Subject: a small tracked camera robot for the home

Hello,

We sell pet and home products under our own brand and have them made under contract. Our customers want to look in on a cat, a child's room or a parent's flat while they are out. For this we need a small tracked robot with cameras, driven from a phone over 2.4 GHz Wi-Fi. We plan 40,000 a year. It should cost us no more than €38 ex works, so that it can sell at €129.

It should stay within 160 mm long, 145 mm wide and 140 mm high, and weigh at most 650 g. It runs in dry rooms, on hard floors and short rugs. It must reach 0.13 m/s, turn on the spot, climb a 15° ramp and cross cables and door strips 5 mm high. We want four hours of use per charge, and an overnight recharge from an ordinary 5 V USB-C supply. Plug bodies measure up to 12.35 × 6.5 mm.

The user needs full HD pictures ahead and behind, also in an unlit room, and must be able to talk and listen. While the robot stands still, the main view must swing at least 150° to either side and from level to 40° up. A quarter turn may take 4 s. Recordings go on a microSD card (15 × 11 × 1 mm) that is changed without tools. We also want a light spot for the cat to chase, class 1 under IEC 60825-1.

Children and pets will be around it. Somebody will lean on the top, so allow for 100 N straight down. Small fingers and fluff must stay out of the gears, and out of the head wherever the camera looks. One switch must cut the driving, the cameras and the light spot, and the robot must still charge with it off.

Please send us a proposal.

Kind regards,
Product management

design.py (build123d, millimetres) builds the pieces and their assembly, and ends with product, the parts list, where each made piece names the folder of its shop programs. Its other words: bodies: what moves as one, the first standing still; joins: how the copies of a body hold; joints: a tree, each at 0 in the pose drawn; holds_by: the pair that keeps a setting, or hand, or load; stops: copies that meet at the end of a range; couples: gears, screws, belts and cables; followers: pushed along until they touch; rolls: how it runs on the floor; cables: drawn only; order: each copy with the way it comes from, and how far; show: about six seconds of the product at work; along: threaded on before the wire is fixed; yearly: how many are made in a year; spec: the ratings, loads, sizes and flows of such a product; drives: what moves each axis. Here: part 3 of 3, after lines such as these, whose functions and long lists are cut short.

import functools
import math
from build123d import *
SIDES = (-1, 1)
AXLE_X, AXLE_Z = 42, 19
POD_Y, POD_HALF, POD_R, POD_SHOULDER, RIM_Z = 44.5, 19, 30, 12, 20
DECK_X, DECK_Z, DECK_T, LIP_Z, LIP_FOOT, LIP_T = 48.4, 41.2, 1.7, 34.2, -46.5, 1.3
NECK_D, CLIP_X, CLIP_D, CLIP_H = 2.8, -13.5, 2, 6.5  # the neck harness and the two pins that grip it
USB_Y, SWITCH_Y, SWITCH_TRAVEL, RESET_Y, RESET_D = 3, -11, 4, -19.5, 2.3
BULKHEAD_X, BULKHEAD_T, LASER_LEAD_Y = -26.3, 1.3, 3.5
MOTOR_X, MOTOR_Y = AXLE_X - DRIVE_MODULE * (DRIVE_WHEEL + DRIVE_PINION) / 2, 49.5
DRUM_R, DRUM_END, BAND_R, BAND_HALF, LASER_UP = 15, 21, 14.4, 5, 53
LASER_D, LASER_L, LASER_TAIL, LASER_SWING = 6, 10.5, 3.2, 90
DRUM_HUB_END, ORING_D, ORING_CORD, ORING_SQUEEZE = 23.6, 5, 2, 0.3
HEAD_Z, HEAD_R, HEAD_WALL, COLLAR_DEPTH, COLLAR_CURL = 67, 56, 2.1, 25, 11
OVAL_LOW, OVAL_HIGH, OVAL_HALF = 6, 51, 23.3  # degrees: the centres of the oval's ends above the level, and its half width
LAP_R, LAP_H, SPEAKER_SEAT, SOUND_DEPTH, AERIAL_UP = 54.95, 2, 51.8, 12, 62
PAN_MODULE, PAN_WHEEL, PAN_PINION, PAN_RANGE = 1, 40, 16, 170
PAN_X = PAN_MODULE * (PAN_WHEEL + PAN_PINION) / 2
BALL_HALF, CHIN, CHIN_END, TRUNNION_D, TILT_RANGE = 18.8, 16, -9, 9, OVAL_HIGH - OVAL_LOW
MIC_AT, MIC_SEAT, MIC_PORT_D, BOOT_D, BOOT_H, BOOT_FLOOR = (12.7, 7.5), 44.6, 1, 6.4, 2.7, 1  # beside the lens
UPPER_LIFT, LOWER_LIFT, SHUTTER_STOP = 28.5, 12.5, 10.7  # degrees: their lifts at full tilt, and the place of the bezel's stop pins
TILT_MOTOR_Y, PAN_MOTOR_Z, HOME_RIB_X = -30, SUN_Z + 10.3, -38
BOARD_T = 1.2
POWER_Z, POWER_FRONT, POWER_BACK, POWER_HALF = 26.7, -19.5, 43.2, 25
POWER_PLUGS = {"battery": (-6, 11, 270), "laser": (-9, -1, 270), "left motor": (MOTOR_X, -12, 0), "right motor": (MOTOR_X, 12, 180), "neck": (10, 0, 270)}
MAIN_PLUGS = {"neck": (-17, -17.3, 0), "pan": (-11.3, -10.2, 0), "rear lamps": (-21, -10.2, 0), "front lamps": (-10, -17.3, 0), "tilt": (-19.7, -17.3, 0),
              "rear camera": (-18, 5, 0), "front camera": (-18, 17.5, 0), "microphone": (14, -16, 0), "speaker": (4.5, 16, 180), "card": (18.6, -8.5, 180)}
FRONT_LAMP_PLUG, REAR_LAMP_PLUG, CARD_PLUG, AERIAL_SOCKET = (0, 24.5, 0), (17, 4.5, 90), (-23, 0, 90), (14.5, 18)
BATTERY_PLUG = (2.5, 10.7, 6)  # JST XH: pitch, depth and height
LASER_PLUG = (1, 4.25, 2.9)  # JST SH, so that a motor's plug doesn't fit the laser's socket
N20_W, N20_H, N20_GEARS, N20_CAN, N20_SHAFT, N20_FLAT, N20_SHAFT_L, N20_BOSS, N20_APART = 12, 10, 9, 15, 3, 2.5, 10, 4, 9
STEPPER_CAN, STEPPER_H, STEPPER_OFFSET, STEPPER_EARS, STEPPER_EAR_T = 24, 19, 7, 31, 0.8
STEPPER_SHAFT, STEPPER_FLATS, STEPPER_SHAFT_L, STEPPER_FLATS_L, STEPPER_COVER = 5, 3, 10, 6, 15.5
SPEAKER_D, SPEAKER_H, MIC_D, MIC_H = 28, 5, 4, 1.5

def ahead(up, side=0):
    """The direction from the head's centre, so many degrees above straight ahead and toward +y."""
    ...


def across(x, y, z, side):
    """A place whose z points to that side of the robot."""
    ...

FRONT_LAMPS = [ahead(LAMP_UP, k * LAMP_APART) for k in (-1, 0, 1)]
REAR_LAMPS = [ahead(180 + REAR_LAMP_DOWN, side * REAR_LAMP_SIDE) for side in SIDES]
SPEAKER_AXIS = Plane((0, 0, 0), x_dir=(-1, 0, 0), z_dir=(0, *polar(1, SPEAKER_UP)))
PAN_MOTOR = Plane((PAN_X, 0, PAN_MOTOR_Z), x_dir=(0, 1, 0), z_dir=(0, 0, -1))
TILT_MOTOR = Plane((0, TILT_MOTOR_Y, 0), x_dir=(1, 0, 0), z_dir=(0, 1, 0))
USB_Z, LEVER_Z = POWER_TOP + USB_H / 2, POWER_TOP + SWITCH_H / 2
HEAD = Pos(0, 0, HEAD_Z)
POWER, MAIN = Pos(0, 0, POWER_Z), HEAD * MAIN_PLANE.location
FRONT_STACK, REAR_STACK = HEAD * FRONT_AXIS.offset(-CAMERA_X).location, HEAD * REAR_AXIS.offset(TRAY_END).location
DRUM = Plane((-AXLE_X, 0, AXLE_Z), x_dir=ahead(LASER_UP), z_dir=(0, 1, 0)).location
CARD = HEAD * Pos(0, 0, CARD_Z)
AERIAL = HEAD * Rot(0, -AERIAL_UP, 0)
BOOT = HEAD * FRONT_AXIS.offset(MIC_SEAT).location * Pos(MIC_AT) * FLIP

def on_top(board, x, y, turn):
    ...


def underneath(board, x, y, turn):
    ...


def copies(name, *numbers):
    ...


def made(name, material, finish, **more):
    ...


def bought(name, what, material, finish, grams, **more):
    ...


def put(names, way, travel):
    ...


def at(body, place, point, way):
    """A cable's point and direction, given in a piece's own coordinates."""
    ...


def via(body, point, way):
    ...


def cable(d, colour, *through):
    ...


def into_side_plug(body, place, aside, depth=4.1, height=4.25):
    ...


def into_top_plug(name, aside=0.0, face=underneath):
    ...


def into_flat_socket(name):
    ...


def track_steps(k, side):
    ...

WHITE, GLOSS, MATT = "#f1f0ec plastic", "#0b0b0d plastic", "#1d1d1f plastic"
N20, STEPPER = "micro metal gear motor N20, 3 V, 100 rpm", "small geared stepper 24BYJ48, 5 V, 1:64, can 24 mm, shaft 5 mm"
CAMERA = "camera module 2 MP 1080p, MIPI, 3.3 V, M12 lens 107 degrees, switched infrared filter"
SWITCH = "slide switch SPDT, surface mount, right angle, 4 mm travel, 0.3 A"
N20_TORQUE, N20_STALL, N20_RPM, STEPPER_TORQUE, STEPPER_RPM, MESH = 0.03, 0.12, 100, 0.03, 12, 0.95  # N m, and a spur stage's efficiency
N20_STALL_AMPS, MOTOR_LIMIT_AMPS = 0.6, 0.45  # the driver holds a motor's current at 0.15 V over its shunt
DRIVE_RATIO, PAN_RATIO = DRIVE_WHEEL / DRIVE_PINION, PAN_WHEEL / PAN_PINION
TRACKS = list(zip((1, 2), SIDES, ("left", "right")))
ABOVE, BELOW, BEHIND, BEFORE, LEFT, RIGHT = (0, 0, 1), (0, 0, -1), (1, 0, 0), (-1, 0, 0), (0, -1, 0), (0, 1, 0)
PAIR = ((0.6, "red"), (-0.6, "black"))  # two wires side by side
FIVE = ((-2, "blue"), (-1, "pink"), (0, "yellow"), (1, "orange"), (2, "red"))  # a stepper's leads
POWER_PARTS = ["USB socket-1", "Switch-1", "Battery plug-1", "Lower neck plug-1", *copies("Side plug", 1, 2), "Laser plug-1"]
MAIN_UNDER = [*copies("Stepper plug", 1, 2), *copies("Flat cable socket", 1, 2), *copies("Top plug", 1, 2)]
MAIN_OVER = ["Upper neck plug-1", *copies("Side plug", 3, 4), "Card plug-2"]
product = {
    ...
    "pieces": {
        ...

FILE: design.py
        **made("Collar", "ABS", WHITE), **made("Dome", "ABS", GLOSS), **made("Bezel", "ABS", GLOSS),
        **made("Head frame", "ABS", MATT), **made("Cradle", "ABS", GLOSS), **made("Camera face", "ABS", GLOSS),
        **made("Upper shutter", "ABS", GLOSS, flexible=True), **made("Lower shutter", "ABS", GLOSS, flexible=True),  # 1 to 1.2 thick, and 2.7 at the upper one's catches; each eye is a clip that springs open by 0.6
        **made("Front lamp lens", "PC", "#17121a plastic"), **made("Rear lamp lens", "PC", "clear"), **made("Rear window", "PC", "clear"),
        **made("Microphone boot", "silicone", "black rubber"),
        **made("Power board", "FR4", "green"), **made("Main board", "FR4", "green"),
        **made("Front lamp board", "FR4", "black"), **made("Rear lamp board", "FR4", "black"), **made("Card board", "FR4", "black"),
        "Friction ring": {"bought": f"ORING {ORING_D}x{ORING_CORD}"},
        "Motor screw": {"bought": "ISO7045 M1.6x2.5"},  # bought with a locking patch
        **{f"{name} screw": {"bought": "TAPPING 2.2x7"} for name in ("Plate", "Power board", "Pan gear", "Frame", "Main board", "Rear camera")},
        **{f"{name} screw": {"bought": "TAPPING 2.2x9.5"} for name in ("Hull", "Cradle")},
        "Stepper screw": {"bought": "TAPPING 2.9x6.5"}, "Dome screw": {"bought": "TAPPING 2.9x9.5"},
        **bought("Track motor", N20, "steel", "zinc steel", 8.5,
                 threads=[{"male": False, "d": 1.6, "pitch": 0.35, "from": [side * N20_APART / 2, 0, 0], "to": [side * N20_APART / 2, 0, -1.5]} for side in SIDES]),
        **bought("Track motor shaft", N20, "steel", "steel", 1.5),
        **bought("Stepper", STEPPER, "zinc steel", "zinc steel", 28), **bought("Stepper shaft", STEPPER, "brass", "brass", 2),
        **bought("Battery", "lithium-ion pack, two 18650 cells in parallel, 3.7 V 5200 mAh, with protection board and 100 kohm B4100 thermistor", "lithium cells", "blue plastic", 98),
        **bought("Camera", CAMERA, "plastic", "#2b2b2d plastic", 7), **bought("Camera glass", CAMERA, "glass", "#07080f plastic", 0.2),
        **bought("Laser", "laser dot module 650 nm, 3 V, class 1 (0.39 mW), 6 x 10.5", "brass", "black", 1.5),
        **bought("Speaker", "mylar cone speaker, 28 mm, 8 ohm, 0.5 W", "zinc steel", "zinc steel", 5.5),
        **bought("Microphone", "condenser microphone, 4 mm, with solder pads, -42 dB", "aluminium", "aluminium", 0.1),
        **bought("Aerial", "self-adhesive 2.4 GHz foil aerial 30 x 9 with U.FL lead", "PET", "#b8762e plastic", 0.4, flexible=True),
        **bought("USB socket", "USB-C receptacle, 6 pins, surface mount, 3 A", "stainless steel", "blackened steel", 0.6),
        **bought("Switch", SWITCH, "zinc steel", "zinc steel", 0.6), **bought("Switch lever", SWITCH, "acetal", "black plastic", 0.05),
        # Each JST plug below is two parts drawn as one: a socket on the board, and a plug on the lead that unlatches from it
        **bought("Battery plug", "JST XH connector, 3 ways, side entry, 3 A", "PA6", "white plastic", 0.9),
        **bought("Lower neck plug", "JST GH connector, 6 ways, side entry", "PA6", "#e9e2cf plastic", 0.3),
        **bought("Upper neck plug", "JST GH connector, 6 ways, top entry", "PA6", "#e9e2cf plastic", 0.3),
        **bought("Stepper plug", "JST GH connector, 5 ways, top entry", "PA6", "#e9e2cf plastic", 0.3),
        **bought("Card plug", "JST GH connector, 6 ways, side entry", "PA6", "#e9e2cf plastic", 0.3),
        **bought("Side plug", "JST GH connector, 2 ways, side entry", "PA6", "#e9e2cf plastic", 0.15),
        **bought("Laser plug", "JST SH connector, 2 ways, side entry", "PA6", "#e9e2cf plastic", 0.1),
        **bought("Top plug", "JST GH connector, 2 ways, top entry", "PA6", "#e9e2cf plastic", 0.15),
        **bought("Flat cable socket", "FFC connector FH12, 16 ways, 0.5 mm pitch", "PA6", "#d9cfb4 plastic", 0.2),
    },
    "bodies": {
        "hull": ["Lower hull-1"],
        **{f"{name} sprocket": copies("Sprocket", k) for k, _, name in TRACKS},
        **{f"{name} idler": copies("Idler", k) for k, _, name in TRACKS},
        **{f"{name} pinion": copies("Drive pinion", k) + copies("Track motor shaft", k) for k, _, name in TRACKS},
        "drum": ["Laser ring-1", "Laser-1", *copies("Drum half", 1, 2)],
        "switch": ["Switch lever-1", "Switch knob-1"],
        "head": ["Collar-1", "Dome-1", "Bezel-1", *copies("Dome screw", 1, 2, 3, 4), "Speaker-1", "Aerial-1", "Rear window-1", *copies("Rear lamp lens", 1, 2),
                 "Head frame-1", *copies("Frame screw", 1, 2, 3), *copies("Stepper", 1, 2), *copies("Stepper screw", 1, 2, 3, 4),
                 "Main board-1", *copies("Main board screw", 1, 2, 3, 4), *MAIN_UNDER, *MAIN_OVER, "Top plug-4",
                 "Camera-2", "Camera glass-2", "Lens seal-1", "Rear lamp board-1", *copies("Rear camera screw", 1, 2)],
        "pan pinion": ["Pan pinion-1", "Stepper shaft-1"],
        "ball": ["Cradle-1", "Camera face-1", *copies("Front lamp lens", 1, 2, 3), "Front lamp board-1", "Top plug-3", "Camera-1", "Camera glass-1",
                 "Microphone boot-1", "Microphone-1", "Card board-1", "Card plug-1", *copies("Cradle screw", 1, 2, 3, 4), "Stepper shaft-2"],
        "upper shutter": ["Upper shutter-1"], "lower shutter": ["Lower shutter-1"],
    },
    "joins": [
        *[[f"{name} axle-{k}", "Lower hull-1", "press"] for name in ("Front", "Rear") for k in (1, 2)],
        *[[f"Drive pinion-{k}", f"Track motor shaft-{k}", "press"] for k in (1, 2)],
        *[[f"Side cover {name}-1", "Lower hull-1", "snap"] for _, _, name in TRACKS],
        *[[f"Drum half-{k}", "Laser ring-1", "glue"] for k in (1, 2)], ["Laser-1", "Laser ring-1", "glue"],
        ["Battery pad-1", "Battery-1", "glue"], ["Lens seal-1", "Camera-2", "glue"], ["Aerial-1", "Dome-1", "glue"],  # each sticks by its own adhesive back
        # Of a plug only the socket is soldered
        *[[part, "Power board-1", "solder"] for part in POWER_PARTS],
        *[[part, "Main board-1", "solder"] for part in MAIN_UNDER + MAIN_OVER],
        ["Top plug-3", "Front lamp board-1", "solder"], ["Top plug-4", "Rear lamp board-1", "solder"], ["Card plug-1", "Card board-1", "solder"],
        ["Bezel-1", "Dome-1", "glue"], ["Speaker-1", "Dome-1", "glue"],
        ["Rear window-1", "Collar-1", "glue"], *[[f"Rear lamp lens-{k}", "Collar-1", "glue"] for k in (1, 2)],
        *[[f"Front lamp lens-{k}", "Camera face-1", "glue"] for k in (1, 2, 3)],
        *[[f"Camera glass-{k}", f"Camera-{k}", "glue"] for k in (1, 2)],  # the lens's front element, which its maker has fixed in the barrel
        ["Microphone-1", "Microphone boot-1", "press"], ["Microphone boot-1", "Camera face-1", "press"],
        ["Pan pinion-1", "Stepper shaft-1", "press"],
    ],
    "joints": [
        *[{"name": f"{name} {joint}", "type": "hinge", "on": "hull", "moves": f"{name} {body}", "at": [x, side * POD_Y, AXLE_Z], "axis": [0, -1, 0]}
          for _, side, name in TRACKS for joint, body, x in (("track", "sprocket", AXLE_X), ("idler", "idler", -AXLE_X), ("motor", "pinion", MOTOR_X))],
        {"name": "pan", "type": "hinge", "on": "hull", "moves": "head", "at": [0, 0, DECK_Z + 2], "axis": [0, 0, 1], "range": [-PAN_RANGE, PAN_RANGE]},
        {"name": "pan motor", "type": "hinge", "on": "head", "moves": "pan pinion", "at": [PAN_X, 0, HEAD_Z + PAN_MOTOR_Z], "axis": [0, 0, 1]},
        {"name": "tilt", "type": "hinge", "on": "head", "moves": "ball", "at": [0, 0, HEAD_Z], "axis": [0, 1, 0], "range": [0, TILT_RANGE]},
        *[{"name": f"{name} shutter", "type": "hinge", "on": "head", "moves": f"{name} shutter", "at": [0, 0, HEAD_Z], "axis": [0, 1, 0], "range": [0, lift]}
          for name, lift in (("upper", UPPER_LIFT), ("lower", LOWER_LIFT))],
        {"name": "laser", "type": "hinge", "on": "hull", "moves": "drum", "at": [-AXLE_X, 0, AXLE_Z], "axis": [0, -1, 0], "range": [0, LASER_SWING],
         "holds_by": ["Friction ring-1", "Drum half-1"]},
        {"name": "power", "type": "slide", "on": "hull", "moves": "switch", "at": [POWER_BACK, SWITCH_Y, LEVER_Z], "axis": [0, 1, 0], "range": [-SWITCH_TRAVEL, 0],
         "holds_by": ["Switch-1", "Switch lever-1"]},
    ],
    # The controller keeps pan and tilt within their ranges. Just beyond lie the frame's lug on the pan gear's rib, and the dome's ribs; the ball homes on its jaw.
    "stops": [*[{"joint": "laser", "at": end, "between": ["Drum half-1", "Lower hull-1"]} for end in (0, LASER_SWING)],
              *[{"joint": f"{name.lower()} shutter", "at": 0, "between": [f"{name} shutter-1", "Head frame-1"]} for name in ("Upper", "Lower")]],
    "followers": [{"joint": f"{name.lower()} shutter", "between": [f"{name} shutter-1", "Cradle-1"], "toward": -1} for name in ("Upper", "Lower")],
    "couples": [
        *[{"follows": f"{name} motor", "drive": f"{name} track", "ratio": -DRIVE_RATIO, "between": [f"Drive pinion-{k}", f"Sprocket-{k}"]} for k, _, name in TRACKS],
        *[{"follows": f"{name} idler", "drive": f"{name} track", "between": [f"Idler-{k}", f"Sprocket-{k}"], "belt": f"Track-{k}"} for k, _, name in TRACKS],
        {"follows": "pan motor", "drive": "pan", "ratio": PAN_RATIO, "between": ["Pan pinion-1", "Pan gear-1"]},
    ],
    "drives": [
        *[{"joint": f"{name} track", "by": [f"Track motor-{k}", f"Track motor shaft-{k}"], "rated": round(N20_TORQUE * DRIVE_RATIO * MESH, 3),
           "peak": round(N20_STALL * MOTOR_LIMIT_AMPS / N20_STALL_AMPS * DRIVE_RATIO * MESH, 3), "speed": round(6 * N20_RPM / DRIVE_RATIO)} for k, _, name in TRACKS],
        {"joint": "pan", "by": ["Stepper-1", "Stepper shaft-1"], "rated": round(STEPPER_TORQUE * PAN_RATIO * MESH, 3), "peak": round(STEPPER_TORQUE * PAN_RATIO * MESH, 3),
         "speed": round(6 * STEPPER_RPM / PAN_RATIO)},
        {"joint": "tilt", "by": ["Stepper-2", "Stepper shaft-2"], "rated": STEPPER_TORQUE, "peak": STEPPER_TORQUE, "speed": 30},
    ],
    "rolls": {"along": [-1, 0, 0], "wheels": [[f"{name} track", f"Sprocket-{k}"] for k, _, name in TRACKS]},
    # Rails: cells 3.7 V, through a 3 A plug, a 3 A fuse and a load switch that the slide switch works. They give 1.2 A in use,
    #   and 2.7 A at most, at 3.3 V, with the head at 1 A and both tracks at their limit.
    #   The USB-C socket gives 5 V, up to 3 A: 1.4 A to the charger, and the rest through a diode to the load switch, while a transistor takes the cells off the load.
    #   Switched 3.7 V: both track motors (chopped to 3 V, held to 0.45 A each) and the laser's 3 V regulator. 5 V, 1 A from the boost converter: the head.
    #   In the head: 5 V for the steppers (0.2 A each) and lamps; 3.3 V, 1.8 V and 0.8 V for the video processor, radio, amplifier, cameras and card; a quiet 2.8 V for the microphone.
    # Track motors: a DRV8847 on the power board and a pair of wires each. The controller reads each motor's shunt, and stops one that stays at its limit for half a second, then runs it back for 0.3 s.
    # Laser: a regulator and a transistor on the power board, a pair through the drum's slot. Reset button: behind the rear panel's pinhole, on the controller.
    # Neck harness, six wires in a sleeve through the pan journal: two for 5 V, two for ground, two serial lines.
    # Steppers: four transistors with gate pull-downs on the main board and five wires each. Cameras: a flat cable, a control bus and a filter line each. Lamps: a transistor and a pair for each board.
    #   Red carries 5 V: it is a stepper's common lead, on pin 5, and joins pin 1 to pin 1 in a lamp board's pair.
    # Speaker: the amplifier on the main board. Microphone: the processor's input. Aerial: a coaxial lead to the radio. Card: six wires in a sleeve to the processor.
    # A sleeved harness is drawn as one round cable, and a camera's flat cable, 8.5 wide, by its thickness alone
    "cables": [
        *[cable(1.4, colour, via("hull", (-22.8, 11 + k, 23.6), ABOVE), via("hull", (-18, 11 + k, 30.9), BEHIND),
                into_side_plug("hull", on_top(POWER, *POWER_PLUGS["battery"]), -k, *BATTERY_PLUG[1:])) for k, colour in ((2.5, "red"), (0, "yellow"), (-2.5, "black"))],
        *[cable(0.8, colour, at("hull", across(MOTOR_X, MOTOR_Y, AXLE_Z, side), (0, 6.4 * k * side, -26.5), (side * k, -side, 0)), via("hull", (MOTOR_X + side * k, side * 22.6, 26), ABOVE),
                into_side_plug("hull", on_top(POWER, *POWER_PLUGS[f"{name} motor"]), -k)) for _, side, name in TRACKS for k, colour in PAIR],
        *[cable(0.7, colour, at("drum", DRUM, (LASER_TAIL, 0, k), BEFORE), via("hull", (-26.5, LASER_LEAD_Y + k, 28.3), (1, 0, 0.45)),
                into_side_plug("hull", on_top(POWER, *POWER_PLUGS["laser"]), -k, *LASER_PLUG[1:])) for k, colour in PAIR],
        cable(NECK_D, "black", at("hull", on_top(POWER, *POWER_PLUGS["neck"]), (0, -4.45, 2.1), (0, -1, 0)), via("hull", (-4, -8.5, 33), (-0.1, -1, 0.15)),
              via("hull", (CLIP_X, -17, 34.8), BEFORE), via("hull", (CLIP_X - 8.5, -8.5, 35), RIGHT), via("hull", (CLIP_X, 0, 34.8), BEHIND), via("hull", (-9, 0, 34.8), BEHIND),
              via("hull", (0, 0, 43.5), ABOVE), via("head", (0, 0, -17), ABOVE), via("head", (5, 9, -7), (0.6, 1, 0)), via("head", (10, 25, -13.8), (0, 1, -0.1)),
              via("head", (1, 39.5, -13), (-0.15, 1, 0.1)), via("head", (8.5, 47.5, -10), (1, 0, 0.25)), into_top_plug("neck", 0, on_top)),
        *[cable(0.7, colour, at("head", HEAD * PAN_MOTOR.location, (k, -STEPPER_OFFSET - STEPPER_COVER, -15), (0, -1, 0)), via("head", (k, 9, 2), RIGHT),
                into_top_plug("pan", k)) for k, colour in FIVE],
        *[cable(0.7, colour, at("head", HEAD * TILT_MOTOR.location, (0, -STEPPER_OFFSET - STEPPER_COVER, -5 - k), (0, -1, 0)), via("head", (9, -33 - k, 29), BEHIND),
                via("head", (23 + k, -22, 15), (0.1, 1, -0.3)), via("head", (22 + k, 8, 10), RIGHT), via("head", (21 + k, 17, 1), BELOW), into_top_plug("tilt", k)) for k, colour in FIVE],
        cable(0.3, "white", at("ball", FRONT_STACK, (0, 2.5, -0.7), (0, 1, 0)), via("ball", (-26, 0, 6), BEHIND), via("ball", (-4, 2, 4), BEHIND),
              via("head", (16, 12, 12), (0.5, 1, 0.3)), via("head", (18, 25, 17.5), (0, 1, 0.2)), into_flat_socket("front camera")),
        cable(0.3, "white", at("head", REAR_STACK * Pos(0, 0, BOARD_T), (0, 2.5, -0.7), (0, 1, 0)), via("head", (33.5, 2, 9), (-1, 0.6, 0.6)),
              via("head", (23, 17, 10), (-0.6, 1, -0.4)), via("head", (18, 25, 5), RIGHT), into_flat_socket("rear camera")),
        *[cable(0.7, colour, at("ball", underneath(FRONT_STACK, *FRONT_LAMP_PLUG), (-k, 0.3, 6.4), ABOVE), via("ball", (-5 - k, 5, 7 - k), (1, 0.2, -0.5)),
                via("head", (8 - k, 14, -1 - k), (0.4, 1, -1)), into_top_plug("front lamps", -k)) for k, colour in PAIR],
        cable(2.6, "grey", at("ball", on_top(CARD, *CARD_PLUG), (0, -4.45, 2.1), (0, -1, 0)), via("ball", (-11.5, 2, -4), (0.3, 0.2, 1)), via("ball", (-4, 8, 3.5), (1, 0.4, 0.1)),
              via("head", (13, 16, 8), (0.3, 1, 0.4)), via("head", (10, 25, 22), (0, 0.1, 1)), via("head", (9, 30.6, 34), RIGHT), via("head", (1, 37.5, 28), (-1, 0, -0.4)),
              via("head", (-15, 36, 18), (-0.7, -0.1, -1)), into_side_plug("head", on_top(MAIN, *MAIN_PLUGS["card"]), 0)),
        *[cable(0.7, colour, at("head", underneath(REAR_STACK, *REAR_LAMP_PLUG), (-k, 0.3, 6.4), ABOVE), into_top_plug("rear lamps", -k)) for k, colour in PAIR],
        *[cable(0.7, colour, at("head", HEAD * SPEAKER_AXIS.offset(SPEAKER_SEAT).location, (2 * k, 9, -3.7), BELOW), via("head", (13 - k, 40, 21), (1, 0, -0.7)),
                via("head", (6, 39, -4 - k), BEFORE), via("head", (-13 + k, 40, 14), ABOVE), via("head", (-5 - k, 36.5, 35.5), (0.3, -1, 0.1)),
                into_side_plug("head", on_top(MAIN, *MAIN_PLUGS["speaker"]), -k)) for k, colour in PAIR],
        *[cable(0.6, colour, at("ball", BOOT, (0, 1.3 * k, BOOT_FLOOR + MIC_H + 0.2), ABOVE), via("ball", (-33, -14.6, 6 - k), BEHIND), via("ball", (-27, -14.4, 6 - k), BEHIND),
                via("ball", (-4, -2, 1 - k), (1, 1, -0.3)), via("head", (7 + k, 15, -9), (0.5, 1, -0.6)), via("head", (9.5 + k, 25, -15), RIGHT), via("head", (-4, 33.3 + k, -15.5), BEFORE),
                into_side_plug("head", on_top(MAIN, *MAIN_PLUGS["microphone"]), -k)) for k, colour in PAIR],
        cable(0.8, "black", at("head", AERIAL, (51.7, 13, 0), (-0.75, 1, 0)), via("head", (23, 35.5, 25), (0, 0.3, -1)), via("head", (16, 37, 12), BEFORE),
              via("head", (6, 35, 34), (-0.6, -0.2, 1)), via("head", (-11, 35, 34), (-1, 0, -0.6)),
              at("head", on_top(MAIN, *AERIAL_SOCKET, 0), (0, 0, 1.5), (0, -1, 0))),
    ],
    "order": [  # sockets and switch are reflowed with the boards' other parts, and each lead is plugged in as its unit goes in
        {"put": ["Lower hull-1"]},
        {"group": "drum", "steps": [
            {"put": ["Laser ring-1"]}, put(["Laser-1"], ahead(LASER_UP), 15),
            put(["Drum half-1"], LEFT, 10), put(["Drum half-2"], RIGHT, 10), put(["Friction ring-1"], LEFT, 5), put(["Friction ring-2"], RIGHT, 5)]},
        put(["@drum"], ABOVE, 40),
        *track_steps(1, -1), *track_steps(2, 1),
        put(["Battery-1"], ABOVE, 40), put(["Battery pad-1"], ABOVE, 20),
        {"group": "power board", "steps": [
            {"put": ["Power board-1"]}, put([part for part in POWER_PARTS if part != "Switch-1"], ABOVE, 10), put(["Switch-1", "Switch lever-1"], ABOVE, 10),
            put(["Switch knob-1"], BEHIND, 10)]},
        {"put": ["@power board"], "path": [[-4.6, 0, 0], [0, 0, 25]]},
        put(copies("Power board screw", 1, 2), ABOVE, 20),

        {"group": "top", "steps": [
            {"put": ["Upper hull-1"]}, put(["Pan bush-1"], ABOVE, 15),
            {"group": "collar", "steps": [
                {"put": ["Collar-1"]}, *[put(copies("Rear lamp lens", k + 1), way, 10) for k, way in enumerate(REAR_LAMPS)]]},
            put(["@collar"], ABOVE, 20), put(["Pan gear-1"], ABOVE, 40), put(copies("Pan gear screw", 1, 2, 3), ABOVE, 40),
            {"group": "frame", "steps": [
                {"put": ["Head frame-1"]},
                put(["Stepper-1", "Stepper shaft-1"], ABOVE, 30), put(copies("Stepper screw", 1, 2), ABOVE, 30), put(["Pan pinion-1"], BELOW, 12),
                {"group": "rear lamps", "steps": [{"put": ["Rear lamp board-1"]}, put(["Top plug-4"], BEFORE, 8)]},
                put(["@rear lamps"], BEHIND, 15), put(["Camera-2", "Camera glass-2"], BEHIND, 15), put(copies("Rear camera screw", 1, 2), BEHIND, 25),
                {"group": "ball", "steps": [
                    {"put": ["Camera face-1"]}, *[put(copies("Front lamp lens", k + 1), way, 8) for k, way in enumerate(FRONT_LAMPS)],
                    put(["Microphone boot-1"], BEHIND, 18), put(["Microphone-1"], BEHIND, 18),
                    put(["Camera-1", "Camera glass-1"], BEHIND, 25), put(["Front lamp board-1"], BEHIND, 15), put(["Top plug-3"], BEHIND, 10),
                    {"group": "card", "steps": [{"put": ["Card board-1"]}, put(["Card plug-1"], ABOVE, 8)]}, put(["@card"], BEHIND, 20),
                    put(["Cradle-1"], BEHIND, 15), put(copies("Cradle screw", 1, 2, 3, 4), BEHIND, 35),
                    put(["Upper shutter-1"], BEFORE, 60), put(["Lower shutter-1"], BEFORE, 60)]},
                {"put": ["@ball"], "path": [[0, -2.3, 0], [0, 0, 60]]},
                put(["Stepper-2", "Stepper shaft-2"], LEFT, 15), put(copies("Stepper screw", 3, 4), LEFT, 25),
                {"group": "main board", "steps": [{"put": ["Main board-1"]}, put(MAIN_UNDER, LEFT, 10), put(MAIN_OVER, RIGHT, 10)]},
                put(["@main board"], RIGHT, 15), put(copies("Main board screw", 1, 2, 3, 4), RIGHT, 15)]},
            put(["@frame"], ABOVE, 45), put(copies("Frame screw", 1, 2, 3), ABOVE, 50),  # the neck harness hangs from the main board, and its lower plug drops through the journal
            put(["Lens seal-1"], BEHIND, 8), put(["Rear window-1"], BEHIND, 10),
            {"group": "dome", "steps": [
                {"put": ["Dome-1"]}, put(["Speaker-1"], -SPEAKER_AXIS.z_dir, 25), put(["Aerial-1"], -ahead(180 - AERIAL_UP), 20)]},
            put(["@dome"], ABOVE, 70), put(copies("Dome screw", 1, 2, 3, 4), BELOW, 50), put(["Bezel-1"], ahead((OVAL_LOW + OVAL_HIGH) / 2), 20)]},
        put(["@top"], ABOVE, 45), put(copies("Hull screw", 1, 2, 3, 4), BELOW, 30),
    ],
    "show": [  # the laser's drum has no motor: its owner aims it by hand
        {"move": {"roll": 200, "pan": 40, "laser": 80}, "seconds": 1.5},
        {"move": {"pan": 90, "tilt": TILT_RANGE}, "seconds": 1.8},
        {"move": {"pan": 40, "tilt": 15}, "seconds": 1.8},
        {"move": {"roll": 0, "pan": 0, "tilt": 0, "laser": 0}, "seconds": 1.5},
    ],
    "spec": {"grams": 545, "volts": 3.7, "watts": 4.5, "run_hours": 4, "loads": [{"on": "Dome-1", "newtons": 100, "way": list(BELOW), "at": [0, 0, HEAD_Z + HEAD_R]}]},
}
